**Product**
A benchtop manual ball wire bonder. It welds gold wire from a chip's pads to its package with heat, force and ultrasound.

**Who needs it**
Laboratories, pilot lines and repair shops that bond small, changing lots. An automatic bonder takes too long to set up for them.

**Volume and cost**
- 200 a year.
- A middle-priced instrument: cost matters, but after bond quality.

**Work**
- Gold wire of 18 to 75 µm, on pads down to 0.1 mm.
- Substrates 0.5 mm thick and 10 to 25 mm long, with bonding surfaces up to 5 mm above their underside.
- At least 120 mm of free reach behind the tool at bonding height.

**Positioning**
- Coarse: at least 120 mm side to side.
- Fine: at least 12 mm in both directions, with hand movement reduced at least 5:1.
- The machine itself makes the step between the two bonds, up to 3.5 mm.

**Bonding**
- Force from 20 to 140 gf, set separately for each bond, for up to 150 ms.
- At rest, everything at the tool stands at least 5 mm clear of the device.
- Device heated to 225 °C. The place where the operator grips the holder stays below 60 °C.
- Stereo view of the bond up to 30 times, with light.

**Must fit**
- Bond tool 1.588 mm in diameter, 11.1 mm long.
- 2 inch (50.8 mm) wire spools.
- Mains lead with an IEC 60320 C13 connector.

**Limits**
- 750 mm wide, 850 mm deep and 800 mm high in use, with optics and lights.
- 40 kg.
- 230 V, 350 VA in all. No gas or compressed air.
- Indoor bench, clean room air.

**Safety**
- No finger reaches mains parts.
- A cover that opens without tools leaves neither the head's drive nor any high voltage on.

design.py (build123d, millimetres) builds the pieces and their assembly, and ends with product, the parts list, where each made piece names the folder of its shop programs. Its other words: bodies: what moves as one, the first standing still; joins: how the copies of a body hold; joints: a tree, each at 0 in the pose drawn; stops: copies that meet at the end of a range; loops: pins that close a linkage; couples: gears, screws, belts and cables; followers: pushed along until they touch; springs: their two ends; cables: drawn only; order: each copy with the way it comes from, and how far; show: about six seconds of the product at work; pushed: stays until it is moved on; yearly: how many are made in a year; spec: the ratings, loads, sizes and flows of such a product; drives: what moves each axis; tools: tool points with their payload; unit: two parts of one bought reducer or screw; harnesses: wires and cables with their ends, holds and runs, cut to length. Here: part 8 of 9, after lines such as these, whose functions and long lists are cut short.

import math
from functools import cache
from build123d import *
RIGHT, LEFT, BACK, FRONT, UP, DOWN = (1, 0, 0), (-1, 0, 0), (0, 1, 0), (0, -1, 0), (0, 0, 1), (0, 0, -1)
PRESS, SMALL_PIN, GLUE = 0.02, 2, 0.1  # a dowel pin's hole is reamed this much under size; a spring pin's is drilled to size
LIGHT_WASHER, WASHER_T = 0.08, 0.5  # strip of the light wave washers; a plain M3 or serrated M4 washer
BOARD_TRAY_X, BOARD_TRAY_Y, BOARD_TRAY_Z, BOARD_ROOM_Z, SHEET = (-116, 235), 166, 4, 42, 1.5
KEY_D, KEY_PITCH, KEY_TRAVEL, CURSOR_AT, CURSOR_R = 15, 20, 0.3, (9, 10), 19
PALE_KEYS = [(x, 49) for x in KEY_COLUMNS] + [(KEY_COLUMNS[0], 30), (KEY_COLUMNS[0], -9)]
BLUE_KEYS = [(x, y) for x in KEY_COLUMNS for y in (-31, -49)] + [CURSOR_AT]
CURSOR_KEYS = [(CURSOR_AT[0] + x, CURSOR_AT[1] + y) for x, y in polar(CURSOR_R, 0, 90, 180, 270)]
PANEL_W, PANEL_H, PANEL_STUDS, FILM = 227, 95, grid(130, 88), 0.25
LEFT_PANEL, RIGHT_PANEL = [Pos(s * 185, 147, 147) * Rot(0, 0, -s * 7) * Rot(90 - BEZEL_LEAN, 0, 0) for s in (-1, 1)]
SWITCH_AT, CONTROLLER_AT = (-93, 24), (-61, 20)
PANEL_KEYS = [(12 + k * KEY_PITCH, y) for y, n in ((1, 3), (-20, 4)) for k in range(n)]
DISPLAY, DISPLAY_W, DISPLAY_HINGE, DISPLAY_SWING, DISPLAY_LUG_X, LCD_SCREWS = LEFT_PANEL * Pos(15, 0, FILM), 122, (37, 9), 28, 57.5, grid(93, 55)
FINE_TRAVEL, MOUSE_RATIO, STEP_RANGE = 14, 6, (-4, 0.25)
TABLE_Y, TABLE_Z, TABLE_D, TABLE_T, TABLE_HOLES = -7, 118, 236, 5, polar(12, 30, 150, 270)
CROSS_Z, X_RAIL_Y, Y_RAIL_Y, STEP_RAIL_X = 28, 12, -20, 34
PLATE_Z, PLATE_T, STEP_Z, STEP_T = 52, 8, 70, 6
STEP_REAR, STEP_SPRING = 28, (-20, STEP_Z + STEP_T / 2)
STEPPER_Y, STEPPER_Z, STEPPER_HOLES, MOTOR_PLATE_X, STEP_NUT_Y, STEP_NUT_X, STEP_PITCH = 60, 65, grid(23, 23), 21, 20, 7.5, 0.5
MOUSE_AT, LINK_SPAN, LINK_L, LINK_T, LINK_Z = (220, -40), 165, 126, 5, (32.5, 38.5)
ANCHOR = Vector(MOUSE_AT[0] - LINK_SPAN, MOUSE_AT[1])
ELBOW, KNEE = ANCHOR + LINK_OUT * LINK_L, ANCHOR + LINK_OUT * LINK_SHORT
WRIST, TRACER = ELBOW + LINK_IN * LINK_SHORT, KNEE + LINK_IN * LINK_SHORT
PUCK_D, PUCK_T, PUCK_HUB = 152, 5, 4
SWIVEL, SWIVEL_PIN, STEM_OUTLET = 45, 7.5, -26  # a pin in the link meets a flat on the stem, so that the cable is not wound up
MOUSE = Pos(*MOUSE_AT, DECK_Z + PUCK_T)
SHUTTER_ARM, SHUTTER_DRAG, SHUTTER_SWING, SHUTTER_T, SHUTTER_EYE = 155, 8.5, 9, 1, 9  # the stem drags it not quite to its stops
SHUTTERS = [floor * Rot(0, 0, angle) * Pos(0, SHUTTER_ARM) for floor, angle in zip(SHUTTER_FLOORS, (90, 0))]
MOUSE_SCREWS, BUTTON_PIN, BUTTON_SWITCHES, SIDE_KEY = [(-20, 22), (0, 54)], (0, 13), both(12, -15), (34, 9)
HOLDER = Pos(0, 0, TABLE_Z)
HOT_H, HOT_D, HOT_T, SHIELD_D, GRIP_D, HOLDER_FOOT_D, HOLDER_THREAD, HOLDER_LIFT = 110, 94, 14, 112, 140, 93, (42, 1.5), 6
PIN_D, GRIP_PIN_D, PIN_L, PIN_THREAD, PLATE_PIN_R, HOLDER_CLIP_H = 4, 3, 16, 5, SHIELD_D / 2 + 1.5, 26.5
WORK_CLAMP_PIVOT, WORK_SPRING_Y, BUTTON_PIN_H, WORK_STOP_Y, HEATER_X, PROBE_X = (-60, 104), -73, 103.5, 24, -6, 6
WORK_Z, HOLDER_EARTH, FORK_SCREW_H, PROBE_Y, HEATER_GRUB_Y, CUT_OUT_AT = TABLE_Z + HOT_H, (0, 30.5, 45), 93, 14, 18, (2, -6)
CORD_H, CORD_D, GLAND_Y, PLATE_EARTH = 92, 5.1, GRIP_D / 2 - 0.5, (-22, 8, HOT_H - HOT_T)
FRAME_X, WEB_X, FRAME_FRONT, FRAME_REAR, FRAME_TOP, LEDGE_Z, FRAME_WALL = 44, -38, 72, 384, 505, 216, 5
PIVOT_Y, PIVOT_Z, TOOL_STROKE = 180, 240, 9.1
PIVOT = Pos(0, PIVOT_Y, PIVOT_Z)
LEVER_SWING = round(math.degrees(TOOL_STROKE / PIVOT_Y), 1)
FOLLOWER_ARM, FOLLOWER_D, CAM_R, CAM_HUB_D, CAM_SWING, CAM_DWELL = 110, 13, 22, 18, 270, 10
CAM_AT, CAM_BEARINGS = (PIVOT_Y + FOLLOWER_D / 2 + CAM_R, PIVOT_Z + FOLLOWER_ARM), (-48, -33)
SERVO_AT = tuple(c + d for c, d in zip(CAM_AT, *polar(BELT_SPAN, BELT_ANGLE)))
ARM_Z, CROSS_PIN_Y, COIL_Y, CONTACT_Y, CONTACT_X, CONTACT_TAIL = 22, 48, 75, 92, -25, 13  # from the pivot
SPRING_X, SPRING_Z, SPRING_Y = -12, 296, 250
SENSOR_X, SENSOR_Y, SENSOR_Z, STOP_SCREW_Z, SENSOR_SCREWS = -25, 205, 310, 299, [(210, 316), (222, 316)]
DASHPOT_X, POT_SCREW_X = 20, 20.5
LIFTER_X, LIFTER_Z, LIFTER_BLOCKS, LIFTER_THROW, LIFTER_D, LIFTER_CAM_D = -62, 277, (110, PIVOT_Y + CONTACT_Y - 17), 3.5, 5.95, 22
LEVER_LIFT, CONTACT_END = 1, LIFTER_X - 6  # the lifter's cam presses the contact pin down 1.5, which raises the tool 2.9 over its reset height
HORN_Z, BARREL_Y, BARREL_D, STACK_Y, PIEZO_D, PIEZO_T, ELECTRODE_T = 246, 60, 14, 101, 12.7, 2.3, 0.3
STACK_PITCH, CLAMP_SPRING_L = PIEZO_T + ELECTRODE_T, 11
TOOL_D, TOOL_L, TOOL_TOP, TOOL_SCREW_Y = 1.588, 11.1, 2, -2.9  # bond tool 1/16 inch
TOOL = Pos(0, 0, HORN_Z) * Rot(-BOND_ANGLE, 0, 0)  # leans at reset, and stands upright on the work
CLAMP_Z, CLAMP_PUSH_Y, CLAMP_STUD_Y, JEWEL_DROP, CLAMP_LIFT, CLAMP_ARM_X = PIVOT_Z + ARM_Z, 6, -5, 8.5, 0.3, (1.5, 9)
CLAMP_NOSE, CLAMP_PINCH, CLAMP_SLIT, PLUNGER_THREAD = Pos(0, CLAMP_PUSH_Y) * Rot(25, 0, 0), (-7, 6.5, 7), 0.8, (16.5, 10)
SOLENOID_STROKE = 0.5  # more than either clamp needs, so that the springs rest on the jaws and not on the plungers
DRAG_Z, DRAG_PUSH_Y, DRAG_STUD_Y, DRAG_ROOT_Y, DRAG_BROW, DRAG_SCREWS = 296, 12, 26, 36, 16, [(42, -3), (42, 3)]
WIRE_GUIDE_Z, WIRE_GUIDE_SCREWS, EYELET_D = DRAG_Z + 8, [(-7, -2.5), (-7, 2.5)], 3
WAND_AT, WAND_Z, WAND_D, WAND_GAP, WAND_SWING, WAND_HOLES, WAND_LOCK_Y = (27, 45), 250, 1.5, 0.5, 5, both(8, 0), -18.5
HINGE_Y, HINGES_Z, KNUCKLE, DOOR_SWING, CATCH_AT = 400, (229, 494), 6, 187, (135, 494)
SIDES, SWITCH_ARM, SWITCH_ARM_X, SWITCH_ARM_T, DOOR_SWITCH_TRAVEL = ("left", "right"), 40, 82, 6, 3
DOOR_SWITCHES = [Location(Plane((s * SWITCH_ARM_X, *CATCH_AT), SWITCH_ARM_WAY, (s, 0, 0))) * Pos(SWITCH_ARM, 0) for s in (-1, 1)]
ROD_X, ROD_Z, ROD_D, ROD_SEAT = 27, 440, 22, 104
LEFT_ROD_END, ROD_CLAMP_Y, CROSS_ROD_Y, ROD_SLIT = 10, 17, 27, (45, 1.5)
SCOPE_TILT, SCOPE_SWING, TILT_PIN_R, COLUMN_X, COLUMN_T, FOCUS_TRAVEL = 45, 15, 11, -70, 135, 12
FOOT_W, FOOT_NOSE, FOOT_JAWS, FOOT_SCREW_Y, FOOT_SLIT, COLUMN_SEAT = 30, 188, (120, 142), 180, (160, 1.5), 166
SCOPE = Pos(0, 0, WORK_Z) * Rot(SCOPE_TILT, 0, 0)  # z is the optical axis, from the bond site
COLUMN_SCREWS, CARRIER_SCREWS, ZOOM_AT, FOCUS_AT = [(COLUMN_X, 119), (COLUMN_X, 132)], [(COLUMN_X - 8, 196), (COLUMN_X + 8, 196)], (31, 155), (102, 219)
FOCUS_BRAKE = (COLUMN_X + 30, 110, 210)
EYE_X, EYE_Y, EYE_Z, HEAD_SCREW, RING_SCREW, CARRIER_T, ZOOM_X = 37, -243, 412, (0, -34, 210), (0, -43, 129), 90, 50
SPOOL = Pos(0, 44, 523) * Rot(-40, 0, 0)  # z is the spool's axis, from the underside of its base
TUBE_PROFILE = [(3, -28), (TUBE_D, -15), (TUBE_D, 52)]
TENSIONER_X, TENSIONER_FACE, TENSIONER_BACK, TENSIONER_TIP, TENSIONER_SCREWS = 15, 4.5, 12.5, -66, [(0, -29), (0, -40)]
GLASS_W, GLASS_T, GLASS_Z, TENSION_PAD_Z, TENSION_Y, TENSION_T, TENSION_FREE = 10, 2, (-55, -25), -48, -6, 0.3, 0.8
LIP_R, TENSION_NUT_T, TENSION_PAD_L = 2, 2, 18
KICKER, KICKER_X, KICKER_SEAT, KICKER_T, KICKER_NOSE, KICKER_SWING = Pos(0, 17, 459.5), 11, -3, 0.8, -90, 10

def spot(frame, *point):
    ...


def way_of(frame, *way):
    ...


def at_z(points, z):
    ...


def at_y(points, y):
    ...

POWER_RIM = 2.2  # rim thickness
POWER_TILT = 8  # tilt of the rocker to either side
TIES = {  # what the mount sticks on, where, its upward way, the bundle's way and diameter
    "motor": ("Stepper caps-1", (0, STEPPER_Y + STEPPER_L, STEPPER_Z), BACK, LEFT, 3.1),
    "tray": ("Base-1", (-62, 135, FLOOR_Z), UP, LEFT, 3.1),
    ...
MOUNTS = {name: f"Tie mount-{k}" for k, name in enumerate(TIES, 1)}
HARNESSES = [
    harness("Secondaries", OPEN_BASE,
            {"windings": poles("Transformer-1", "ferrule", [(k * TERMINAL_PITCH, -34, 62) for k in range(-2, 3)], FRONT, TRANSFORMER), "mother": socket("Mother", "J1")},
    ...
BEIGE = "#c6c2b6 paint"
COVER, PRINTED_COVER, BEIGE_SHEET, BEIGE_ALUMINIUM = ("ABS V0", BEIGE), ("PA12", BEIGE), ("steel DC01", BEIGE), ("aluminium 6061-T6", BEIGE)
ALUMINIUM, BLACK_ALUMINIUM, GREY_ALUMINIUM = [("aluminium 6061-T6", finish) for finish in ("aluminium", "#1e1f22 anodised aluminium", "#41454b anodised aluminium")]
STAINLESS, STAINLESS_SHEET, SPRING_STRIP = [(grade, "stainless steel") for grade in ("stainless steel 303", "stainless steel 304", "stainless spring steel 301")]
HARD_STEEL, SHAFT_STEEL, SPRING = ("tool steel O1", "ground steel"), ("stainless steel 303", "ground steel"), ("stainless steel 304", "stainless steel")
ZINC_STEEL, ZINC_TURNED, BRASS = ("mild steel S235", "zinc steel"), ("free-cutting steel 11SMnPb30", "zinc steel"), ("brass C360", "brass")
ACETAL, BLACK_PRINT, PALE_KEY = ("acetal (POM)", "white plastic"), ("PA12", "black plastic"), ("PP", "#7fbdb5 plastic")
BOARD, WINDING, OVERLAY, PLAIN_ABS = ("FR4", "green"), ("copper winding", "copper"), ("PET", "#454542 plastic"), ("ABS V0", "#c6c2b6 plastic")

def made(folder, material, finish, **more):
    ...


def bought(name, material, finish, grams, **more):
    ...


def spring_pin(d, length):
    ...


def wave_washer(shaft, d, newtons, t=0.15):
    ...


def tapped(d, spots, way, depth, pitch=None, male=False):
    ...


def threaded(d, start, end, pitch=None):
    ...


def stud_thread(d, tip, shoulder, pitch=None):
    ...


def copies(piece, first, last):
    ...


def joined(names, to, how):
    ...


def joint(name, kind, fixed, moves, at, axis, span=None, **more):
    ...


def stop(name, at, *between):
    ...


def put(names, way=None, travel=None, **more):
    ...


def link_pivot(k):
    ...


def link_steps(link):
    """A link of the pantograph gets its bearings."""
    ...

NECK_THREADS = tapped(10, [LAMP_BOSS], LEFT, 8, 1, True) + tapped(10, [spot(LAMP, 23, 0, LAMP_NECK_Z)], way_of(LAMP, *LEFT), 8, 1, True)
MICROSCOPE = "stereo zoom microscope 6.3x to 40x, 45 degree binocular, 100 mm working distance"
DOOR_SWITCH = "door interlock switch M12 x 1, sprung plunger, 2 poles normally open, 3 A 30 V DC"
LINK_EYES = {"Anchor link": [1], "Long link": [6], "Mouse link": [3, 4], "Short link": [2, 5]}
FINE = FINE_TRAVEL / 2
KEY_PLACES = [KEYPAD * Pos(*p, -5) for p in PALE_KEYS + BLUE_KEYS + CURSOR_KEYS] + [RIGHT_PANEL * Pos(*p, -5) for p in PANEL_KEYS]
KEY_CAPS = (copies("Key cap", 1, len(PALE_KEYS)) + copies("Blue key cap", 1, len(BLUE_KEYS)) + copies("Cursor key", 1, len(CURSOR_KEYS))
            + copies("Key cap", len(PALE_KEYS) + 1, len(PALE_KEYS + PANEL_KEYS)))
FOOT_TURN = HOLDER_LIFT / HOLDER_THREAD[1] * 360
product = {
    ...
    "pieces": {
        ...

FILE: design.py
        "Mouse stem": made("mouse_stem", *STAINLESS, threads=stud_thread(10, PUCK_HUB, -PUCK_T, 1)),
        "Large insert": bought("knurled brass heat-set insert M10 x 1, 13 x 9", "brass", "brass", 4, threads=tapped(10, [(0, 0, 0)], DOWN, 9, 1)),
        "Microswitch": bought("subminiature microswitch 12.8 x 6.5 x 5.8, 3 A 125 V", "pbt", "black plastic", 0.6),
        "Microswitch plunger": bought("subminiature microswitch 12.8 x 6.5 x 5.8, 3 A 125 V", "pbt", "white plastic", 0.05),
        "Mouse shell": made("mouse_shell", *PRINTED_COVER),
        "Height pot": bought("rotary potentiometer 10 k, 12 mm, spring return, M7 bush", "steel", "zinc steel", 5, threads=threaded(7, 0, 5.5, 0.75)),
        "Height pot shaft": bought("rotary potentiometer 10 k, 12 mm, spring return, M7 bush", "steel", "steel", 1),
        "Side key": made("side_key", *BLACK_PRINT),
        "Left button": made("left_button", *PRINTED_COVER),
        "Right button": made("right_button", *PRINTED_COVER),
        "Button pin": {"bought": "ISO2338 2x50"},
        "Mouse screw": {"bought": "TAPPING 2.9x9.5"},
        "Earth screw": {"bought": "ISO7380 M3x6"},
        "Front cover": made("front_cover", *COVER),
        "Cover bar": made("cover_bar", *PLAIN_ABS),
        "Cover insert": {"bought": "INSERT M4x6"},
        "Lamp boss": made("lamp_boss", *PRINTED_COVER),
        "Boss screw": {"bought": "TAPPING 2.9x9.5"},
        "Cover screw": {"bought": "ISO4762 M4x14"},
        "Lifter handle": made("lifter_handle", *BLACK_ALUMINIUM),
        "Left rod": made("left_rod", *STAINLESS),
        "Tilt stop pin": {"bought": "ISO2338 5x20"},
        "Right rod": made("right_rod", *STAINLESS),
        "Rod bolt": {"bought": "ISO4762 M8x20"},
        "Shelf post": made("shelf_post", *BEIGE_ALUMINIUM),
        "Hinge eye": made("hinge_eye", *BLACK_ALUMINIUM),
        "Hinge screw": {"bought": "ISO4762 M3x12"},
        "Catch post": made("catch_post", *ALUMINIUM, threads=stud_thread(5, -8, 0)),
        "Catch magnet": {"bought": "MAGNET 6x3"},
        "Switch arm": made("switch_arm", *ALUMINIUM),
        "Switch arm grub": {"bought": "ISO4026 M3x6"},
        "Door switch": bought(DOOR_SWITCH, "pbt", "black plastic", 11, threads=threaded(12, 0, 12, 1)),
        "Door switch plunger": bought(DOOR_SWITCH, "pbt", "white plastic", 1),
        "Left door": made("left_door", *COVER),
        "Striker": made("striker", *ZINC_STEEL),
        "Hinge leaf": made("hinge_leaf", *BLACK_ALUMINIUM),
        "Right door": made("right_door", *COVER),
        "Hinge pin": {"bought": "ISO2338 3x18"},
        "Spool bracket": made("spool_bracket", "steel DC01", "#b8a76a zinc steel"),
        "Spool bracket screw": {"bought": "ISO4762 M3x16"},
        "Tensioner body": made("tensioner_body", "aluminium 6061-T6", "nickel"),
        "Tensioner screw": {"bought": "ISO7380 M3x6"},
        "Tension glass": made("tension_glass", "soda-lime glass", "clear"),
        "Tension spring": made("tension_spring", *SPRING_STRIP, flexible=True),
        "Tension pad": made("tension_pad", *ACETAL, threads=stud_thread(3, TENSION_PAD_L, 2.5)),
        "Tension nut": made("tension_nut", *ALUMINIUM, threads=tapped(3, [(0, 0, 0)], UP, TENSION_NUT_T)),
        "Tension button": made("tension_button", *ACETAL),
        "Earth tab": made("earth_tab", "brass C260", "nickel"),
        "Earth terminal": bought("insulated push-on receptacle 6.3", "pa66", "#d9603c plastic", 1),
        "Kicker stud": made("kicker_stud", *STAINLESS, threads=stud_thread(3, -7, 0)),
        "Kicker block": made("kicker_block", *ALUMINIUM),
        "Kicker blade": made("kicker_blade", *STAINLESS_SHEET),
        "Kicker screw": {"bought": "ISO4762 M2x4"},
        "Kicker clip": {"bought": "DIN6799 3.2"},
        "Spool base": made("spool_base", *BLACK_ALUMINIUM),
        "Spool screw": {"bought": "ISO4762 M3x14"},
        "Tube bush": bought("silicone tube 6 x 9.5, cut 8 long", "silicone", "black rubber", 0.4),
        "Feed tube": made("feed_tube", "borosilicate glass 3.3", "clear"),
        "Wire spool": bought("gold bonding wire 25 um on a 2 inch spool", "aluminium", "gold", 15),
        "Spool cover": made("spool_cover", "acetal (POM)", "black plastic"),
        "Shelf hub": made("shelf_hub", *BEIGE_ALUMINIUM),
        "Shelf": made("shelf", "aluminium 5052-H32", BEIGE),
        "Hub grub": {"bought": "ISO4026 M4x4"},
        "Light box": bought("fibre-optic cold light source 230 V 30 W, 158 x 256 x 106", "steel", "#c2c1b9 paint", 2400),
        "Light box face": bought("fibre-optic cold light source 230 V 30 W, 158 x 256 x 106", "aluminium", "#9b9a96 paint", 60),
        "Light port": bought("fibre-optic cold light source 230 V 30 W, 158 x 256 x 106", "aluminium", "black plastic", 50),
        "Light knob": bought("fibre-optic cold light source 230 V 30 W, 158 x 256 x 106", "abs", "black plastic", 8),
        "Light switch": bought("fibre-optic cold light source 230 V 30 W, 158 x 256 x 106", "pa66", "black plastic", 5),
        "Box strap": made("box_strap", *STAINLESS_SHEET),
        "Guide splitter": bought("twin gooseneck fibre light guide with a branch for the spotlight", "aluminium", "black paint", 70),
        "Guide trunk": bought("twin gooseneck fibre light guide with a branch for the spotlight", "pvc", "#8f959b plastic", 130),
        "Right guide arm": bought("twin gooseneck fibre light guide with a branch for the spotlight", "steel", "#8f959b plastic", 110),
        "Left guide arm": bought("twin gooseneck fibre light guide with a branch for the spotlight", "steel", "#8f959b plastic", 90),
        "Guide tip": bought("twin gooseneck fibre light guide with a branch for the spotlight", "aluminium", "black paint", 8),
        "Splitter screw": {"bought": "ISO4762 M4x35"},
        "Spot clamp": made("spot_clamp", "aluminium 6061-T6", "nickel"),
        "Spot clamp screw": {"bought": "ISO4762 M5x8"},
        "Spot arm": made("spot_arm", *BLACK_ALUMINIUM),
        "Spot projector": bought("fibre-fed target spot projector 16 x 100", "aluminium", "black paint", 45),
        "Spot guide": bought("flexible fibre light guide 3 x 600, sheath 7", "silicone", "#a3a6a8 plastic", 35),
        "Column foot": made("column_foot", *BLACK_ALUMINIUM),
        "Cross rod": made("cross_rod", *STAINLESS),
        "Focus column": bought("microscope focus drive with rack column and friction brake, 24 mm travel", "aluminium", "#2a2a2e paint", 250, threads=tapped(5, at_z(COLUMN_SCREWS, COLUMN_SEAT), UP, 14)),
        "Focus drive": bought("microscope focus drive with rack column and friction brake, 24 mm travel", "aluminium", "#dedcd2 paint", 480, threads=tapped(5, at_y(CARRIER_SCREWS, CARRIER_T), BACK, 10) + tapped(4, [FOCUS_BRAKE], LEFT, 8)),
        "Focus knob": bought("microscope focus drive with rack column and friction brake, 24 mm travel", "abs", "#dedcd2 plastic", 40),
        "Column screw": {"bought": "ISO4762 M5x20"},
        "Scope carrier": made("scope_carrier", "aluminium 6061-T6", "#dedcd2 paint"),
        "Carrier post": made("carrier_post", "aluminium 6061-T6", "#dedcd2 paint"),
        "Carrier bolt": {"bought": "ISO4762 M5x16"},
        "Carrier screw": {"bought": "ISO4762 M5x22"},
        "Shaft clip": {"bought": "DIN6799 9"},
        "Tilt clamp screw": {"bought": "ISO4762 M4x16"},
        "Scope body": bought(MICROSCOPE, "aluminium", "#e6dbb4 plastic", 950, threads=tapped(4, [HEAD_SCREW], BACK, 8)),
        "Zoom knobs": bought(MICROSCOPE, "abs", "#e6dbb4 plastic", 60),
        "Binocular head": bought(MICROSCOPE, "aluminium", "#e6dbb4 plastic", 520),
        "Eyepiece tube": bought(MICROSCOPE, "aluminium", "#e4e4e2 paint", 40),
        "Eyepiece screw": bought(MICROSCOPE, "steel", "blackened steel", 1),
        "Eyepiece": bought(MICROSCOPE, "aluminium", "#27282b plastic", 90),
        "Eye lens": bought(MICROSCOPE, "glass", "clear", 2),
        "Objective lens": bought(MICROSCOPE, "glass", "clear", 10),
        "Thumb screw": bought("knurled thumb screw M4 x 8", "steel", "blackened steel", 4, threads=threaded(4, 3, -5)),
        "Ring screw": bought("knurled thumb screw M4 x 8, nickel plated", "steel", "nickel", 4, threads=threaded(4, 3, -5)),
        "Lamp neck": bought("gooseneck 9 mm x 150, M10x1 both ends, holds 0.45 N m", "steel", "black paint", 55, threads=NECK_THREADS),
        "Lamp shade": made("lamp_shade", *PRINTED_COVER),
        "Lamp holder": bought("ceramic lamp holder GU5.3 with leads", "ceramic", "white ceramic", 6),
        "Lamp screw": {"bought": "TAPPING 2.9x9.5"},
        "Lamp": bought("reflector lamp GU5.3, 50 x 46, LED 4.5 W, 345 lm, 12 V", "pbt", "white plastic", 30),
        "Holder sole": made("holder_sole", *STAINLESS_SHEET),
        "Holder post": made("holder_post", *STAINLESS),
        "Thrust bearing lower": bought("thrust ball bearing F12-21M, 12 x 21 x 5", "bearing steel", "ground steel", 3),
        "Thrust bearing upper": bought("thrust ball bearing F12-21M, 12 x 21 x 5", "bearing steel", "ground steel", 3),
        "Holder foot": made("holder_foot", *ALUMINIUM),
        "Holder stem": made("holder_stem", *BRASS, threads=threaded(HOLDER_THREAD[0], 11, 48, HOLDER_THREAD[1])),
        "Foot washer": wave_washer(12, 18, 5, LIGHT_WASHER),
        "Holder sleeve": made("holder_sleeve", *ALUMINIUM, threads=tapped(HOLDER_THREAD[0], [(0, 0, 24)], UP, 27, HOLDER_THREAD[1])),
        "Holder washer": bought("large washer 4.3 x 16 x 1.5", "stainless steel", "stainless steel", 2),
        "Holder cup": made("holder_cup", *GREY_ALUMINIUM),
        "Cup screw": {"bought": "ISO4762 M4x12"},
        "Plate earth screw": {"bought": "ISO4762 M4x6"},
        "Cord gland": {"bought": "GLAND M10"},
        "Hot plate": made("hot_plate", "stainless steel 303", "#7d7872 steel"),
        "Heater": bought("cartridge heater 6.5 x 60, 230 V 125 W", "stainless steel 304", "stainless steel", 9),
        "Thermocouple": bought("temperature probe K, 3 x 35, cable, 400 C", "stainless steel 304", "stainless steel", 1.8),
        "Heater grub": {"bought": "ISO4026 M3x3"},
        "Heat cut out": bought("ceramic bimetal thermostat, thermal cut-out, opens at 280 C, manual reset, 250 V 10 A, M4 stud", "ceramic", "white ceramic", 7, threads=threaded(4, 0, -6)),
        "Plate pin": made("radial_pin", *STAINLESS, threads=threaded(PIN_THREAD, -PIN_THREAD, 0)),
        "Grip ring": made("grip_ring", *GREY_ALUMINIUM, threads=tapped(10, [(0, GLAND_Y, CORD_H)], FRONT, 5.5, 1)),
        "Grip pin": made("grip_pin", *STAINLESS, threads=threaded(PIN_THREAD, -PIN_THREAD, 0)),
        "Work clamp fork": made("work_clamp_fork", *ALUMINIUM),
        "Work clamp": made("work_clamp", *STAINLESS_SHEET),

        "Work clamp pin": spring_pin(SMALL_PIN, 14),
        "Fork screw": {"bought": "ISO7380 M3x12"},
        "Work clamp button": made("work_clamp_button", *BLACK_PRINT),
        "Work spring": made("work_spring", *SPRING),
        "Work stop": made("work_stop", *STAINLESS_SHEET),
        "Work stop screw": {"bought": "ISO7380 M3x6"},
        "Device": bought("ceramic substrate 20 x 20 with a chip", "ceramic", "white ceramic", 1, prop=True),
        "Heater plug": bought("angled circular plug, 2 poles and leading earth, with bayonet ring and cord grip, 250 V 4 A", "pa66", "black plastic", 7),
        "Earth plug": bought("angled earthing plug 4 mm", "brass", "black plastic", 3),
        "Sensor plug": bought("miniature thermocouple plug, type K", "pa66", "black plastic", 4),
    },
    "bodies": {
        "frame": ["Base-1"],
        "anchor link": ["Anchor link-1", "Link bearing outer-1", *link_pivot(2), *link_pivot(3)],
        "long link": ["Long link-1", "Link bearing outer-6", *link_pivot(4)],
        "mouse link": ["Mouse link-1", "Swivel stop pin-1", "Link bearing outer-3", "Link bearing outer-4"],
        "short link": ["Short link-1", "Link bearing outer-2", "Link bearing outer-5"],
        "manipulator": ["Manipulator plate-1", *copies("Upper race", 1, 3), "Tracer pin-1", "Step stop pin-1", "Rail-1", "Rail-3", "Rail-4", "Slide screw-1",
            "Button screw-1", "Lock grub-1", *copies("Link bearing inner", 5, 6), "Link shim-5", "Link washer-5",
            "Slide screw-2", *copies("Slide screw", 5, 8), "Stepper caps-1", "Stepper stator-1", "Stepper leads-1", "Motor plate-1", *copies("Stepper screw", 1, 4),
            MOUNTS["motor"], "Home sensor-1", "Home sensor nut-1", "Step spring pin-1", "Step spring-1", "Motor screw-1", "Motor screw-2"],
        "cross slide": ["Carriage-1", "Carriage-2", "Cross plate-1", *copies("Cross block", 1, 2), *copies("Cross screw", 1, 8)],
        "table": ["Carriage-3", "Carriage-4", "Step nut-1", "Step plate-1", "Home flag-1", *copies("Tab screw", 1, 2), "Table post-1", *copies("Table post screw", 1, 3), *copies("Slide screw", 9, 16),
            "Step nut screw-1", "Step nut screw-2", "Work table-1", *copies("Sunk screw", 1, 3), "Holder sole-1", "Holder post-1", "Sunk screw-4", "Thrust bearing lower-1", "Foot washer-1", "Shaft clip-2",
            "Holder washer-1", "Button screw-5"],
        "step screw": ["Stepper shaft-1", "Step screw-1", "Step screw grub-1"],
        "cam": ["Bearing inner-1", "Bearing inner-2", "Cam spacer-1", "Cam shaft-1", "Axle spacer-1", "Cam pulley-1", "Cam grub-1", "Cam grub-2", "Height cam-1"],
        "servo": ["Servo shaft-1", "Servo pulley-1", "Shaft grub-1"],
        "height link": ["Height link-1", "Bearing outer-3", "Bearing outer-4", "Link sleeve-1", "Follower shim-1", "Follower inner-1", "Follower outer-1", "Follower screw-1",
            "Spring post-1", "Contact screw-1", "Plain nut-1"],
        "sensor rod": ["Sensor rod-1"],
        "lever": ["Bonding lever-1", "Bearing outer-5", "Bearing outer-6", "Lever sleeve-1", "Cross pin-1", "Contact bush-1", "Contact pin-1", "Weight rod-1", "Weight rod-2",
            "Counterweight-1", "Counterweight-2", "Weight nut-1", "Weight nut-2", "Coil former-1", "Force coil-1", "Coil screw-1", "Horn-1", "Barrel-1", "Stack sleeve-1", *copies("Piezo ring", 1, 4),
            *copies("Electrode", 1, 4), "Back mass-1", "Stack screw-1", "Capillary-1", "Tool screw-1", "U bolt-1", "Saddle nut-1", "Saddle nut-2", "Clamp arm-1",
            *copies("Clamp arm screw", 1, 3), "Shaft grub-4", "Clamp solenoid-1", "Fixed jaw-1", "Clamp stud-1", "Jewel-1", "Clamp spring-1", "Force nut-1", "Kicker pusher-1",
            "Levelling screw-1", "Saddle nut-3"],
        "kicker": ["Kicker block-1", "Kicker blade-1", *copies("Kicker screw", 1, 2)],
        "clamp jaw": ["Clamp plunger-1", "Moving jaw-1", "Jaw nut-1", "Jewel-2"],
        "dashpot piston": ["Dashpot piston-1", "Dashpot yoke-1", "Saddle nut-4"],
        "lifter": ["Lifter shaft-1", "Lifter collar-1", "Lifter cam-1", "Lifter grub-1", "Lifter handle-1", "Small grub-2"],
        "drag plunger": ["Drag plunger-1"],
        "drag jaw": ["Drag leaf-1", "Drag pad-2"],
        "wand": ["Wand shaft-1", "Wand arm-1", "Wand chuck-1", "Wand-1", "Shaft grub-2", "Shaft grub-3"],
        "rocker": ["Power rocker-1"],
        "display": ["Display case-1", "Display face-1", "LCD module-1", *copies("LCD screw", 1, 4), *copies("Stay pin", 1, 2)],
        "mouse": ["Mouse puck-1", "Mouse stem-1", "Cable bush-1", "Large insert-1", "Microswitch-1", "Microswitch-2", "Mouse shell-1", "Height pot-1", "Small panel nut-2", "Button pin-1", "Mouse screw-1",
            "Mouse screw-2"],
        "lower shutter": ["Mouse shutter-1"],
        "upper shutter": ["Mouse shutter-2"],
        "left plunger": ["Microswitch plunger-1"],
        "right plunger": ["Microswitch plunger-2"],
        "side key": ["Height pot shaft-1", "Side key-1"],
        "left button": ["Left button-1"],
        "right button": ["Right button-1"],
        "left door": ["Left door-1", "Striker-1", "Hinge leaf-1", "Hinge leaf-2"],
        "right door": ["Right door-1", "Striker-2", "Hinge leaf-3", "Hinge leaf-4"],
        **{f"{side} interlock": [f"Door switch plunger-{k}"] for k, side in enumerate(SIDES, 1)},
        "scope mount": ["Column foot-1", "Cross rod-1", "Focus column-1", *copies("Column screw", 1, 3), "Shaft clip-1"],
        "scope": ["Focus drive-1", "Scope carrier-1", "Carrier post-1", "Carrier bolt-1", "Carrier bolt-2", "Carrier screw-1", "Carrier screw-2", "Scope body-1", "Binocular head-1", "Eyepiece tube-1", "Eyepiece tube-2",
            "Eyepiece-1", "Eyepiece-2", *copies("Eyepiece screw", 1, 2), *copies("Eye lens", 1, 2), "Objective lens-1", "Ring screw-1", "Thumb screw-1", "Thumb screw-3"],
        "focus knob": ["Focus knob-1"],
        "zoom knobs": ["Zoom knobs-1"],
        "holder foot": ["Holder foot-1", "Holder stem-1", "Thrust bearing upper-1"],
        "holder": ["Holder sleeve-1", "Lock grub-2", "Earth screw-2", "Holder cup-1", *copies("Cup screw", 1, 3), "Hot plate-1", "Heater-1", "Thermocouple-1",
            "Heater grub-1", "Heater grub-2", "Heat cut out-1", *copies("Earth washer", 11, 14), "Small earth washer-2", "Plate earth screw-1", "Cord gland-1", "Cable bush-2", *copies("Shield grommet", 1, 2),
            *copies("Plate pin", 1, 4), "Grip ring-1", *copies("Grip pin", 1, 4), "Work clamp fork-1", "Work clamp pin-1",
            "Fork screw-1", "Work spring-1", "Work stop-1", "Work stop screw-1", "Device-1"],
        "work clamp": ["Work clamp-1", "Work clamp button-1", "Work clamp pin-2"],
        **{f"key {k}": [cap, f"Key stem-{k}"] for k, cap in enumerate(KEY_CAPS, 1)},
    },
    "joins": [
        *joined(copies("Lower race", 1, 3) + ["Fine stop pin-1"], "Base-1", "press"),
        *joined(copies("Upper race", 1, 3) + ["Step stop pin-1"], "Manipulator plate-1", "press"),
        *[[f"Link bearing outer-{k}", f"{link}-1", "press"] for link, eyes in LINK_EYES.items() for k in eyes],
        ["Step spring pin-1", "Motor plate-1", "press"], ["Swivel stop pin-1", "Mouse link-1", "press"],
        *[[f"Ball cage-{k}", f"Lower race-{k}", "rests"] for k in (1, 2, 3)],
        *joined(["Bearing outer-1", "Bearing outer-2", "Pivot axle-1"], "Head frame-1", "press"),
        *joined(["Bearing outer-3", "Bearing outer-4"], "Height link-1", "press"),
        ["Cam sleeve-1", "Head frame-1", "glue"], ["Link sleeve-1", "Height link-1", "glue"], ["Lever sleeve-1", "Bonding lever-1", "glue"],
        *joined(["Bearing outer-5", "Bearing outer-6", "Cross pin-1", "Contact bush-1"], "Bonding lever-1", "press"),
        *joined(copies("Weight rod", 1, 2), "Bonding lever-1", "glue"),
        ["Contact pin-1", "Contact bush-1", "press"], ["Lifter collar-1", "Lifter shaft-1", "press"], ["Force coil-1", "Coil former-1", "glue"], ["Capillary-1", "Horn-1", "clamp"],
            ["Barrel-1", "Horn-1", "press"], ["Wand stop pin-1", "Head bracket-1", "press"], ["Wire eyelet-1", "Wire guide-1", "glue"],
        ["Jewel-1", "Fixed jaw-1", "glue"], ["Jewel-2", "Moving jaw-1", "glue"], ["Wand chuck-1", "Wand arm-1", "press"],
        *joined(["Magnet pot-1", "Pole piece-1"], "Force magnet-1", "glue"),
        ["Lifter stop pin-1", "Lifter block-2", "press"], ["Drag pad-1", "Head bracket-1", "glue"], ["Drag pad-2", "Drag leaf-1", "glue"],
        *joined(copies("Clinch standoff", 1, 4) + copies("Tray nut", 1, 2), "Board tray-1", "press"), *joined(copies("Board runner", 1, 2), "Board tray-1", "glue"),
        *joined(copies("Deck boss", 1, 4) + copies("Wing boss", 1, 2) + copies("Shutter post", 11, 14) + ["Mouse pad-1", "Bulkhead-1"], "Deck-1", "glue"),
        *joined(copies("Shutter post", 1, 5), "Shutter guide-1", "glue"), *joined(copies("Shutter post", 1, 10), "Shutter guide-2", "glue"),
        *joined(copies("Shutter post", 6, 14), "Shutter guide-3", "glue"),
        *[[f"Deck insert-{k}", post, "press"] for k, post in enumerate(copies("Deck boss", 1, 4) + copies("Wing boss", 1, 2), 1)],
        *joined(copies("Keypad insert", 1, 3), "Keypad pod-1", "press"), *[[f"Bezel insert-{k}", f"Bezel block-{k}", "press"] for k in (1, 2)],
        *joined(["Cover bar-1", "Lamp boss-1"], "Front cover-1", "glue"), *joined(copies("Cover insert", 1, 2), "Cover bar-1", "press"),
        ["Large insert-2", "Lamp boss-1", "press"], ["Large insert-3", "Lamp shade-1", "press"],
        *joined(copies("Clinch standoff", 5, 8), "Keypad plate-1", "press"), ["Keypad plate-1", "Keypad pod-1", "glue"],
        *joined(copies("Keypad switch", 1, len(PALE_KEYS + BLUE_KEYS + CURSOR_KEYS)), "Keypad board-1", "solder"),
        *[[cap, f"Key stem-{k}", "press"] for k, cap in enumerate(KEY_CAPS, 1)],
        *joined(copies("Panel switch", 1, len(PANEL_KEYS)), "Panel board-1", "solder"),
        *joined(copies("Bezel block", 1, 2), "Bezel-1", "glue"), ["Sensor socket-1", "Bezel-1", "snap"],
        *joined(copies("Panel stud", 1, 4), "Left panel-1", "press"), ["Power switch-1", "Left panel-1", "snap"], *joined(copies("Stay pin", 1, 2), "Display case-1", "press"),
        *joined(copies("Panel stud", 5, 8) + copies("Clinch standoff", 9, 12), "Right panel-1", "press"), ["Temperature controller-1", "Right panel-1", "snap"],
        *[[f"{a}-{k}", f"{b}-{k}", how] for a, b, how in (("Display pin", "Display lug", "press"), ("Hinge pin", "Hinge eye", "press"), ("Catch magnet", "Catch post", "glue")) for k in (1, 2)],
        *[[f"Panel earth stud-{k}", f"{name} panel-1", "press"] for k, name in enumerate(("Left", "Right", "Mains"), 1)],
        ["Mains grommet-1", "Base-1", "snap"], ["Service blank-1", "Base-1", "glue"], ["Rating plate-1", "Mains panel-1", "glue"],
        ["Keypad overlay-1", "Keypad plate-1", "glue"], ["Left overlay-1", "Left panel-1", "glue"], ["Right overlay-1", "Right panel-1", "glue"],
        ["Controller window-1", "Temperature controller-1", "glue"], ["Display face-1", "Display case-1", "glue"], *joined(copies("Panel lamp", 1, 2), "Panel board-1", "solder"),
        *[[mount, TIES[name][0], "glue"] for name, mount in MOUNTS.items()],
        ["Cable bush-1", "Mouse stem-1", "press"], ["Cable bush-2", "Grip ring-1", "press"], *joined(copies("Shield grommet", 1, 2), "Holder cup-1", "press"),
        *joined(copies("Hood boss", 1, 4) + copies("Hood sill", 1, 2), "Hood-1", "glue"), ["Hood ledge-1", "Bezel-1", "glue"],
        ["Large insert-1", "Mouse puck-1", "press"], ["Button pin-1", "Mouse shell-1", "glue"], ["Side key-1", "Height pot shaft-1", "press"],
        *joined(copies("Microswitch", 1, 2), "Mouse puck-1", "glue"),
        *joined(["Striker-1", "Hinge leaf-1", "Hinge leaf-2"], "Left door-1", "glue"),
        *joined(["Striker-2", "Hinge leaf-3", "Hinge leaf-4"], "Right door-1", "glue"),
        ["Tension glass-1", "Tensioner body-1", "glue"], ["Earth terminal-1", "Earth tab-1", "press"],
        *joined(["Feed tube-1", "Spool base-1"], "Tube bush-1", "press"), ["Tension button-1", "Tension pad-1", "press"], ["Spool cover-1", "Spool base-1", "press"], ["Wire spool-1", "Spool base-1", "rests"],
        *joined(["Light port-1", "Spot projector-1"], "Spot guide-1", "press"), ["Spot arm-1", "Spot clamp-1", "clamp"],
        ["Column foot-1", "Cross rod-1", "clamp"], ["Tilt stop pin-1", "Left rod-1", "press"], ["Lamp-1", "Lamp holder-1", "press"],
        ["Holder sole-1", "Work table-1", "rests"], ["Holder stem-1", "Holder foot-1", "press"], ["Thrust bearing upper-1", "Holder stem-1", "glue"], ["Device-1", "Hot plate-1", "rests"],
        *[[f"{name} plug-1", f"{name} socket-1", "press"] for name in ("Heater", "Earth", "Sensor")],
        ["Work clamp pin-1", "Work clamp fork-1", "press"], *joined(["Work clamp button-1", "Work clamp-1"], "Work clamp pin-2", "press"),
    ],
    "joints": [
        joint("table x", "slide", "frame", "cross slide", (0, X_RAIL_Y, CROSS_Z + 5), RIGHT, (-FINE, FINE)),
        joint("table y", "slide", "cross slide", "manipulator", (0, Y_RAIL_Y, PLATE_Z - 5), BACK, (-FINE, FINE)),
        joint("table step", "slide", "manipulator", "table", (0, TABLE_Y, STEP_Z), BACK, STEP_RANGE),
        joint("step screw", "hinge", "manipulator", "step screw", (0, STEPPER_Y, STEPPER_Z), BACK),
        joint("anchor", "hinge", "frame", "anchor link", ANCHOR + (0, 0, LINK_Z[0]), UP),
        joint("elbow", "hinge", "anchor link", "mouse link", ELBOW + (0, 0, LINK_Z[1]), UP),
        joint("knee", "hinge", "anchor link", "short link", KNEE + (0, 0, LINK_Z[1]), UP),
        joint("wrist", "hinge", "mouse link", "long link", WRIST + (0, 0, LINK_Z[1]), UP),
        joint("mouse swivel", "hinge", "mouse link", "mouse", (*MOUSE_AT, LINK_Z[1]), UP, (-SWIVEL, SWIVEL), lifts_off=True),
        joint("shutter y", "hinge", "frame", "lower shutter", spot(SHUTTERS[0], 0, 0, SHUTTER_T / 2), UP, (-SHUTTER_SWING, SHUTTER_SWING)),
        joint("shutter x", "hinge", "frame", "upper shutter", spot(SHUTTERS[1], 0, 0, SHUTTER_T / 2), UP, (-SHUTTER_SWING, SHUTTER_SWING)),
        joint("left button", "hinge", "mouse", "left button", spot(MOUSE, -12, *BUTTON_PIN), RIGHT, (0, 2.5)),
        joint("right button", "hinge", "mouse", "right button", spot(MOUSE, 12, *BUTTON_PIN), RIGHT, (0, 2.5)),
        joint("left plunger", "slide", "mouse", "left plunger", spot(MOUSE, *BUTTON_SWITCHES[0], 3), UP, (-0.7, 0)),
        joint("right plunger", "slide", "mouse", "right plunger", spot(MOUSE, *BUTTON_SWITCHES[1], 3), UP, (-0.7, 0)),
        joint("manual z", "hinge", "mouse", "side key", spot(MOUSE, 23, *SIDE_KEY), RIGHT, (0, 25), holds_by=["Height pot-1", "Height pot shaft-1"]),
        joint("holder foot", "hinge", "table", "holder foot", spot(HOLDER, 0, 0, 15), UP, (-FOOT_TURN, FOOT_TURN), holds_by=["Foot washer-1", "Holder stem-1"]),
        joint("holder height", "slide", "table", "holder", spot(HOLDER, 0, 0, 57), UP, (-HOLDER_LIFT, HOLDER_LIFT)),
        joint("work clamp", "hinge", "holder", "work clamp", spot(HOLDER, 0, *WORK_CLAMP_PIVOT), RIGHT, (0, 10)),
        joint("height cam", "hinge", "frame", "cam", (WEB_X, *CAM_AT), RIGHT, (0, CAM_SWING)),
        joint("servo", "hinge", "frame", "servo", (WEB_X, *SERVO_AT), RIGHT),
        joint("height link", "hinge", "frame", "height link", spot(PIVOT, CONTACT_X, 0), RIGHT, (0, LEVER_SWING)),
        joint("bonding lever", "hinge", "frame", "lever", PIVOT.position, RIGHT, (-LEVER_LIFT, LEVER_SWING)),
        joint("sensor rod", "slide", "frame", "sensor rod", (SENSOR_X, SENSOR_Y, SENSOR_Z), BACK, (-4, 0)),
        joint("kicker", "hinge", "frame", "kicker", KICKER.position, LEFT, (0, KICKER_SWING)),
        joint("dashpot", "slide", "frame", "dashpot piston", (DASHPOT_X, PIVOT_Y + CROSS_PIN_Y, LEDGE_Z + 18), UP, (-1, 2.5)),
        joint("wire clamp", "slide", "lever", "clamp jaw", (-11, CLAMP_PUSH_Y, CLAMP_Z), RIGHT, (0, CLAMP_LIFT)),
        joint("drag clamp", "slide", "frame", "drag plunger", (-11, DRAG_PUSH_Y, DRAG_Z), RIGHT, (0, SOLENOID_STROKE)),
        joint("drag leaf", "hinge", "frame", "drag jaw", (3, DRAG_ROOT_Y, DRAG_Z), UP, (0, 0.5), flexes="Drag leaf-1"),
        joint("wand", "hinge", "frame", "wand", (*WAND_AT, DRAG_Z - 25), DOWN, (0, WAND_SWING)),
        joint("tool lifter", "hinge", "frame", "lifter", (LIFTER_X, LIFTER_BLOCKS[1], LIFTER_Z), FRONT, (0, 90), holds_by=["Lifter washer-1", "Lifter cam-1"]),
        joint("left door", "hinge", "frame", "left door", (0, HINGE_Y, HINGES_Z[0]), DOWN, (0, DOOR_SWING)),
        joint("right door", "hinge", "frame", "right door", (0, HINGE_Y, HINGES_Z[0]), UP, (0, DOOR_SWING)),
        *[joint(f"{side} interlock", "slide", "frame", f"{side} interlock", place.position, way_of(place, *UP), (-1, DOOR_SWITCH_TRAVEL)) for side, place in zip(SIDES, DOOR_SWITCHES)],
        joint("scope tilt", "hinge", "frame", "scope mount", (-ROD_X, CROSS_ROD_Y, ROD_Z), LEFT, (0, SCOPE_SWING), holds_by=["Left rod-1", "Cross rod-1"]),
        joint("focus", "slide", "scope mount", "scope", spot(SCOPE, COLUMN_X, COLUMN_T, 230), way_of(SCOPE, *UP), (-FOCUS_TRAVEL, FOCUS_TRAVEL), holds_by=["Focus column-1", "Focus drive-1"]),
        joint("focus knob", "hinge", "scope", "focus knob", spot(SCOPE, COLUMN_X - 25, *FOCUS_AT), RIGHT),
        joint("zoom", "hinge", "scope", "zoom knobs", spot(SCOPE, 0, *ZOOM_AT), RIGHT),
        joint("display tilt", "hinge", "frame", "display", spot(DISPLAY, 0, *DISPLAY_HINGE), way_of(DISPLAY, *LEFT), (0, DISPLAY_SWING), holds_by=["Display washer-1", "Display case-1"]),
        joint("power switch", "hinge", "frame", "rocker", spot(LEFT_PANEL, *SWITCH_AT, FILM + POWER_RIM / 2), way_of(LEFT_PANEL, *LEFT), (0, 2 * POWER_TILT), holds_by=["Power switch-1", "Power rocker-1"]),
        *[joint(f"key {k}", "slide", "frame", f"key {k}", place.position, way_of(place, *DOWN), (0, KEY_TRAVEL)) for k, place in enumerate(KEY_PLACES, 1)],
    ],
    "stops": [
        *[stop(name, at, "Manipulator plate-1", "Fine stop pin-1") for name in ("table x", "table y") for at in (-FINE, FINE)],
        *[stop("table step", at, "Step plate-1", "Step stop pin-1") for at in STEP_RANGE],
        *[stop("mouse swivel", at, "Mouse stem-1", "Swivel stop pin-1") for at in (-SWIVEL, SWIVEL)],
        stop("holder height", -HOLDER_LIFT, "Holder sleeve-1", "Holder stem-1"),
        stop("holder height", HOLDER_LIFT, "Holder sleeve-1", "Holder washer-1"),
        stop("height link", 0, "Height link-1", "Stop screw-1"),
        stop("wire clamp", 0, "Jewel-2", "Jewel-1"),
        stop("wire clamp", CLAMP_LIFT, "Clamp plunger-1", "Clamp solenoid-1"),
        stop("drag leaf", 0, "Drag pad-2", "Drag pad-1"),
        *[stop("wand", at, "Wand arm-1", "Wand stop pin-1") for at in (0, WAND_SWING)],
        *[stop(f"shutter {axis}", side * SHUTTER_SWING, f"Mouse shutter-{k}", f"Shutter post-{post}")
          for axis, k, posts in (("y", 1, (3, 2)), ("x", 2, (7, 8))) for side, post in zip((-1, 1), posts)],
        *[stop("scope tilt", at, "Cross rod-1", "Tilt stop pin-1") for at in (0, SCOPE_SWING)],
        stop("display tilt", 0, "Display case-1", "Left overlay-1"),
        stop("display tilt", DISPLAY_SWING, "Stay pin-1", "Left panel-1"),
        *[stop("tool lifter", at, "Lifter collar-1", "Lifter stop pin-1") for at in (0, 90)],
    ],
    "loops": [
        {"between": ["short link", "manipulator"], "at": tuple(TRACER + (0, 0, LINK_Z[1] + 2)), "axis": UP},
        {"between": ["long link", "manipulator"], "at": tuple(TRACER + (0, 0, LINK_Z[0] + 2)), "axis": UP},
    ],
    "couples": [
        {"follows": "step screw", "drive": "table step", "ratio": -360 / STEP_PITCH, "between": ["Step screw-1", "Step nut-1"]},
        {"follows": "holder height", "drive": "holder foot", "ratio": -HOLDER_THREAD[1] / 360, "between": ["Holder sleeve-1", "Holder stem-1"]},
        {"follows": "servo", "drive": "height cam", "between": ["Servo pulley-1", "Cam pulley-1"], "belt": "Belt-1"},
        {"follows": "focus knob", "drive": "focus", "ratio": 15, "between": ["Focus knob-1", "Focus drive-1"], "unit": True},
    ],
    "followers": [
        {"joint": "height link", "between": ["Follower outer-1", "Height cam-1"], "toward": -1},
        {"joint": "bonding lever", "between": ["Contact pin-1", "Contact screw-1", "Lifter cam-1"], "toward": 1},
        {"joint": "dashpot", "between": ["Dashpot yoke-1", "Cross pin-1"], "toward": -1},
        {"joint": "kicker", "between": ["Kicker blade-1", "Kicker pusher-1"], "toward": -1},
        {"joint": "sensor rod", "between": ["Sensor rod-1", "Height link-1"], "toward": -1},
        {"joint": "drag leaf", "between": ["Drag leaf-1", "Drag plunger-1"], "toward": -1},
        {"joint": "left plunger", "between": ["Microswitch plunger-1", "Left button-1"], "toward": 1},
        {"joint": "right plunger", "between": ["Microswitch plunger-2", "Right button-1"], "toward": 1},
        *[{"joint": f"shutter {axis}", "between": [f"Mouse shutter-{k}", "Mouse stem-1"], "pushed": True} for k, axis in enumerate("yx", 1)],
        *[{"joint": f"{side} interlock", "between": [f"Door switch plunger-{k}", f"{side.title()} door-1"], "toward": 1} for k, side in enumerate(SIDES, 1)],
    ],
    "springs": [
        {"copy": "Return spring-1", "from": ["height link", (SPRING_X, PIVOT_Y + 1.5, SPRING_Z)], "to": ["frame", (SPRING_X, SPRING_Y - 1.5, SPRING_Z)]},
        {"copy": "Clamp spring-1", "from": ["clamp jaw", (3, CLAMP_STUD_Y, CLAMP_Z)], "to": ["lever", (3 + CLAMP_SPRING_L, CLAMP_STUD_Y, CLAMP_Z)]},
        {"copy": "Step spring-1", "from": ["table", *at_y([STEP_SPRING], STEP_REAR)], "to": ["manipulator", *at_y([STEP_SPRING], STEPPER_Y - 4)]},
        {"copy": "Work spring-1", "from": ["holder", spot(HOLDER, 0, WORK_SPRING_Y, 86)], "to": ["work clamp", spot(HOLDER, 0, WORK_SPRING_Y, 98)]},
    ],
    "drives": [
        {"joint": "height cam", "by": ["Servo case-1", "Servo shaft-1"], "rated": 0.4, "peak": 0.9, "speed": 900, "brake": False},
        {"joint": "table step", "by": ["Stepper caps-1", "Stepper shaft-1"], "rated": 40, "peak": 90, "speed": 10, "brake": False},
        {"joint": "wire clamp", "by": ["Clamp solenoid-1", "Clamp plunger-1"], "rated": 2, "peak": 4, "speed": 50, "brake": False},
        {"joint": "drag clamp", "by": ["Drag solenoid-1", "Drag plunger-1"], "rated": 1.2, "peak": 2, "speed": 30, "brake": False},
        {"joint": "wand", "by": ["Wand solenoid-1", "Wand shaft-1"], "rated": 0.01, "peak": 0.025, "speed": 250, "brake": False},
    ],
    "tools": [{"on": "Capillary-1", "at": spot(TOOL, 0, 0, TOOL_TOP - TOOL_L), "payload_kg": 0.16}, {"on": "Hot plate-1", "at": (0, 0, WORK_Z), "payload_kg": 0.5}],
    # Supplies. Mains, 230 V 1.1 A: inlet, power switch, then a 0.5 A fuse to the transformer and the spark supply, and a 2.5 A fuse to
    #   the temperature controller and, through the heater relay, the heater (125 W, 0.55 A). Earth goes to the studs in the base,
    #   and from there to studs of their own on the head frame and the three steel panels and, through the heater's cord, to a screw in the hot plate.
    #   The spark returns from the gold wire by the tensioner's lead and the head frame to the generator's case; each of these joints has a serrated washer on bare metal.
    # Transformer to mother board: 2 x 18 V 1.8 A with a centre tap, rectified to 24 V for the logic and driver boards and stepped down to 5 V
    #   for the interface board; 12 V 1 A for the area lamp. Spark supply: 24 V 1.1 A to the spark generator. The light box has its own cord.
    # Logic board, by the head harness: servo and tachometer, height sensor, contact pin, force coil, transducer and three solenoids;
    #   by the mouse harness: two buttons and the height potentiometer. Driver board, stepped by the logic board: stepper and home sensor.
    # Interface board, on a serial link to the logic board: display (I2C), keypad, panel keys, and the spark generator, whose lead goes to the wand.
    #   A limp lead earths the bonding lever to the head bracket, so that the spark returns past the pivot bearings.
    # The power switch is the stop. Each head door has a two-pole interlock switch, which cuts the servo motor (head harness) and the
    #   spark generator's 24 V supply (spark harness).
    "cables": [
        {"d": 0.076, "finish": "gold", "through": [
            *[["frame", spot(SPOOL, 0, y, z), way_of(SPOOL, *DOWN)] for y, z in ((0, TUBE_PROFILE[0][1]), (TENSIONER_FACE - GLASS_T - 0.04, TENSIONER_TIP + LIP_R))],
            ["frame", tuple(Vector(spot(SPOOL, 0, TENSIONER_FACE - GLASS_T + LIP_R, TENSIONER_TIP + LIP_R)) - (0, LIP_R + 0.04, 0)), DOWN],
            ["kicker", (0, 0, KICKER.position.Z + KICKER_NOSE), DOWN], ["frame", (0, 0, WIRE_GUIDE_Z + SHEET), DOWN], ["lever", (0, 0, HORN_Z + TOOL_TOP), DOWN]]},
    ],
    "harnesses": HARNESSES,
    "order": [
        put(["Base-1"]),
        put(copies("Foot", 1, 4), DOWN, 10),
        put(copies("Foot screw", 1, 4), DOWN, 18),
        put(["Mains grommet-1"], UP, 12),
        put([mount for name, mount in MOUNTS.items() if TIES[name][0] == "Base-1"], UP, 40),
        put(copies("Lower race", 1, 3), UP, 20),
        put(copies("Ball cage", 1, 3), UP, 20),
        put(copies("Race ball", 1, 9), UP, 20),
        put(["Fine stop pin-1"], UP, 30),
        put(copies("Keeper stud", 1, 3), UP, 15),
        put(copies("Keeper nut", 1, 3), UP, 32),
        {"group": "pantograph", "steps": [
            *[link_steps(link) for link in LINK_EYES],
            put(["@anchor link"]),
            put(copies("Link shim", 2, 3), UP, 10),
            put(copies("Link washer", 2, 3), UP, 10),
            put(["@mouse link"], UP, 30),
            put(["Swivel stop pin-1"], UP, 10),
            put(["@short link"], UP, 30),
            put(copies("Link pin", 2, 3), UP, 15),
            put(["Tracer pin-1"], UP, 15),
            put(copies("Link shim", 4, 5), DOWN, 10),
            put(copies("Link washer", 4, 5), DOWN, 10),
            put(["@long link"], DOWN, 30),
            put(["Link pin-4"], UP, 15),
            put(["Button screw-1"], DOWN, 10),
        ]},
        put(["Link shim-1"], UP, 10),
        put(["Link washer-1"], UP, 10),
        put(["@pantograph"], UP, 30),
        put(["Link pin-1"], UP, 15),
        {"group": "manipulator", "steps": [
            put(["Manipulator plate-1"]),
            put(copies("Upper race", 1, 3), DOWN, 15),
            put(["Step stop pin-1"], UP, 15),
            put(["Rail-1", "Carriage-1"], DOWN, 20),
            put(["Slide screw-1", "Slide screw-2"], DOWN, 10),
            {"group": "cross slide", "steps": [
                put(["Rail-2", "Carriage-2"]),
                put(["Cross plate-1"], UP, 10),
                put(copies("Cross block", 1, 2), UP, 10),
                put(copies("Cross screw", 1, 4), UP, 8),
            ]},
            put(["@cross slide"], DOWN, 20),
            put(copies("Cross screw", 5, 8), DOWN, 8),
        ]},
        put(["@manipulator"], UP, 40),
        put(["Slide screw-3", "Slide screw-4"], UP, 40),
        put(["Lock grub-1"], RIGHT, 14),
        put(copies("Keeper", 1, 3), UP, 15),
        put(copies("Keeper nut", 4, 6), UP, 10),
        put(["Rail-3", "Rail-4", "Carriage-3", "Carriage-4"], UP, 20),
        put(copies("Slide screw", 5, 8), UP, 10),
        {"group": "step drive", "steps": [
            put(["Stepper caps-1", "Stepper stator-1", "Stepper leads-1", "Stepper shaft-1"]),
            put(["Motor plate-1"], FRONT, 25),
            put(copies("Stepper screw", 1, 4), FRONT, 8),
            put(["Step screw-1"], FRONT, 20),
            put(["Step screw grub-1"], UP, 5),
            put(["Step nut-1"], FRONT, 25),
            put(["Home sensor-1"], BACK, 40),
            put(["Home sensor nut-1"], FRONT, 30),
        ]},
        put(["@step drive"], UP, 40),
        put(["Motor screw-1", "Motor screw-2"], path=[(0, 45, 0), (0, 0, 40)]),
        {"group": "step table", "steps": [
            put(["Step plate-1"]),
            put(["Home flag-1"], BACK, 5),
            put(copies("Tab screw", 1, 2), BACK, 7),
            put(["Table post-1"], UP, 10),
            put(copies("Table post screw", 1, 3), DOWN, 16),
        ]},
        put(["@step table"], UP, 20),
        put(copies("Slide screw", 9, 16), UP, 10),
        put(["Step nut screw-1", "Step nut screw-2"], UP, 14),
        put(["Step spring-1"], UP, 15),
        put(["Step spring pin-1"], path=[(0, 45, 0), (0, 0, 40)]),
        {"group": "head", "steps": [
            put(["Head frame-1"]),
            put(["Cam sleeve-1"], RIGHT, 30),
            put(["Bearing inner-1", "Bearing outer-1"], LEFT, 12),
            put(["Cam spacer-1"], RIGHT, 20),
            put(["Bearing inner-2", "Bearing outer-2"], RIGHT, 12),
            put(["Cam shaft-1"], RIGHT, 115),
            put(["Axle spacer-1"], LEFT, 25),
            put(["Servo case-1", "Servo shaft-1"], RIGHT, 115),
            put(copies("Plain washer", 1, 4), LEFT, 5),
            put(copies("Motor screw", 3, 6), LEFT, 12),
            {"group": "belt drive", "steps": [
                put(["Cam pulley-1", "Servo pulley-1"]),
                put(["Belt-1"], in_place="wound"),
            ]},
            put(["@belt drive"], LEFT, 25),
            put(["Cam grub-1", "Shaft grub-1"], UP, 7),
            put(["Pivot axle-1"], LEFT, 90),
            put(["Axle spacer-2"], RIGHT, 80),
            {"group": "height link", "steps": [
                put(["Height link-1"]),
                put(["Link sleeve-1"], RIGHT, 30),
                put(["Link spacer-1"], RIGHT, 15),
                put(["Bearing inner-3", "Bearing outer-3"], LEFT, 12),
                put(["Bearing inner-4", "Bearing outer-4"], RIGHT, 12),
                put(["Follower shim-1"], RIGHT, 10),
                put(["Follower inner-1", "Follower outer-1"], RIGHT, 12),
                put(["Follower screw-1"], RIGHT, 16),
                put(["Spring post-1"], RIGHT, 10),
                put(["Contact screw-1"], UP, 27),
                put(["Plain nut-1"], UP, 12),
            ]},
            put(["@height link"], RIGHT, 80),
            put(["Height cam-1"], RIGHT, 70),
            put(["Cam grub-2"], UP, 7),
            put(["Spring post-2"], RIGHT, 10),
            put(["Return spring-1"], RIGHT, 20),
            {"group": "height sensor", "steps": [
                put(["Sensor block-1"]),
                put(["Height sensor-1", "Sensor rod-1"], BACK, 30),
                put(["Small grub-1"], RIGHT, 6),
                put(["Stop screw-1"], BACK, 45),
            ]},
            put(["@height sensor"], RIGHT, 85),
            put(["Sensor screw-1", "Sensor screw-2"], LEFT, 14),
            put(["Axle spacer-3"], RIGHT, 65),

            {"group": "bonding lever", "steps": [
                put(["Bonding lever-1"]),
                put(["Lever sleeve-1"], RIGHT, 30),
                put(["Lever spacer-1"], RIGHT, 30),
                put(["Bearing inner-5", "Bearing outer-5"], LEFT, 12),
                put(["Bearing inner-6", "Bearing outer-6"], RIGHT, 12),
                put(["Cross pin-1"], RIGHT, 20),
                put(["Contact bush-1"], LEFT, 20),
                put(["Contact pin-1"], LEFT, 20),
                put(["Weight rod-1"], BACK, 15),
                put(["Weight rod-2"], FRONT, 15),
                put(["Counterweight-1"], BACK, 55),
                put(["Counterweight-2"], FRONT, 55),
                put(["Weight nut-1"], BACK, 40),
                put(["Weight nut-2"], FRONT, 40),
                put(["Coil former-1"], DOWN, 10),
                put(["Force coil-1"], DOWN, 15),
                put(["Coil screw-1"], UP, 22),
                {"group": "transducer", "steps": [
                    put(["Horn-1"]),
                    put(["Barrel-1"], FRONT, 75),
                    put(["Stack sleeve-1"], BACK, 10),
                    put(["Piezo ring-1"], BACK, 12),
                    put(["Electrode-1"], BACK, 10),
                    put(["Piezo ring-2"], BACK, 12),
                    put(["Electrode-2"], BACK, 10),
                    put(["Piezo ring-3"], BACK, 12),
                    put(["Electrode-3"], BACK, 10),
                    put(["Piezo ring-4"], BACK, 12),
                    put(["Electrode-4"], BACK, 10),
                    put(["Back mass-1"], BACK, 10),
                    put(["Stack screw-1"], BACK, 27),
                    put(["Capillary-1"], DOWN, 8),
                    put(["Tool screw-1"], LEFT, 5),
                ]},
                put(["@transducer"], DOWN, 20),
                put(["U bolt-1"], DOWN, 40),
                put(["Saddle nut-1", "Saddle nut-2"], UP, 12),
                put(["Levelling screw-1"], UP, 16),
                put(["Saddle nut-3"], UP, 6),
                put(["Clamp arm-1"], FRONT, 20),
                put(["Clamp arm screw-1", "Clamp arm screw-2"], FRONT, 14),
                put(["Clamp solenoid-1", "Clamp plunger-1"], LEFT, 20),
                put(["Clamp arm screw-3"], way_of(CLAMP_NOSE, *UP), 14),
                put(["Fixed jaw-1"], RIGHT, 12),
                put(["Clamp stud-1"], RIGHT, 12),
                put(["Jewel-1"], RIGHT, 10),
                {"group": "moving jaw", "steps": [
                    put(["Moving jaw-1"]),
                    put(["Jewel-2"], LEFT, 5),
                ]},
                put(["@moving jaw"], RIGHT, 25),
                put(["Jaw nut-1"], RIGHT, 6),
                put(["Clamp spring-1"], RIGHT, 20),
                put(["Force nut-1"], RIGHT, 10),
            ]},
            put(["@bonding lever"], RIGHT, 115),
            put(["Axle spacer-4"], RIGHT, 30),
            put(["Preload washer-1"], RIGHT, 30),
            put(["Pivot cheek-1"], RIGHT, 30),
            put(["Bracket screw-1", "Bracket screw-2"], UP, 18),
            {"group": "force magnet", "steps": [
                put(["Magnet pot-1"]),
                put(["Force magnet-1"], UP, 25),
                put(["Pole piece-1"], UP, 20),
            ]},
            put(["@force magnet"], DOWN, 40),
            put(["Pot screw-1", "Pot screw-2"], DOWN, 12),
            {"group": "dashpot", "steps": [
                put(["Dashpot-1", "Dashpot piston-1"]),
                put(["Saddle nut-4"], UP, 12),
                put(["Dashpot yoke-1"], UP, 10),
            ]},
            put(["@dashpot"], RIGHT, 35),
            put(["Dashpot screw-1"], DOWN, 14),
            {"group": "tool lifter", "steps": [
                put(["Lifter shaft-1"]),
                put(["Lifter collar-1"], BACK, 35),
                put(["Lifter block-1"], FRONT, 70),
                put(["Lifter block-2"], BACK, 30),
                put(["Lifter stop pin-1"], FRONT, 15),
                put(["Lifter washer-1"], BACK, 20),
                put(["Lifter cam-1"], BACK, 20),
                put(["Lifter grub-1"], UP, 8),
            ]},
            put(["@tool lifter"], LEFT, 30),
            put(copies("Lifter screw", 1, 4), LEFT, 32),
            put(["Head bracket-1"], FRONT, 20),
            put(["Bracket screw-3", "Bracket screw-4"], FRONT, 18),
            put(["Drag solenoid-1", "Drag plunger-1"], LEFT, 20),
            put(["Drag pad-1"], RIGHT, 8),
            {"group": "drag leaf", "steps": [
                put(["Drag leaf-1"]),
                put(["Drag pad-2"], LEFT, 8),
            ]},
            put(["@drag leaf"], RIGHT, 8),
            put(["Leaf screw-1", "Leaf screw-2"], RIGHT, 8),
            put(["Clamp stud-2"], RIGHT, 14),
            put(["Clamp spring-2"], RIGHT, 20),
            put(["Force nut-2"], RIGHT, 10),
            put(["Wire guide-1"], UP, 10),
            put(["Wire eyelet-1"], UP, 5),
            put(copies("Tab screw", 3, 4), UP, 7),
            {"group": "wand", "steps": [
                put(["Wand solenoid-1", "Wand shaft-1"]),
                {"group": "wand arm", "steps": [
                    put(["Wand arm-1"]),
                    put(["Wand chuck-1"], FRONT, 10),
                ]},
                put(["@wand arm"], DOWN, 15),
                put(["Wand-1"], FRONT, 15),
                put(["Shaft grub-2"], RIGHT, 7),
                put(["Shaft grub-3"], DOWN, 7),
            ]},
            put(["@wand"], RIGHT, 45),
            put(["Wand screw-1", "Wand screw-2"], UP, 12),
            put(["Wand stop pin-1"], DOWN, 55),
            put(["Spark generator-1"], RIGHT, 85),
            put(copies("Earth washer", 9, 10), RIGHT, 10),
            put(["Unit screw-1", "Unit screw-2"], RIGHT, 10),
            put(["Earth stud-5"], RIGHT, 20),
            put(["Earth washer-5"], LEFT, 14),
            put(["Earth nut-5"], LEFT, 14),
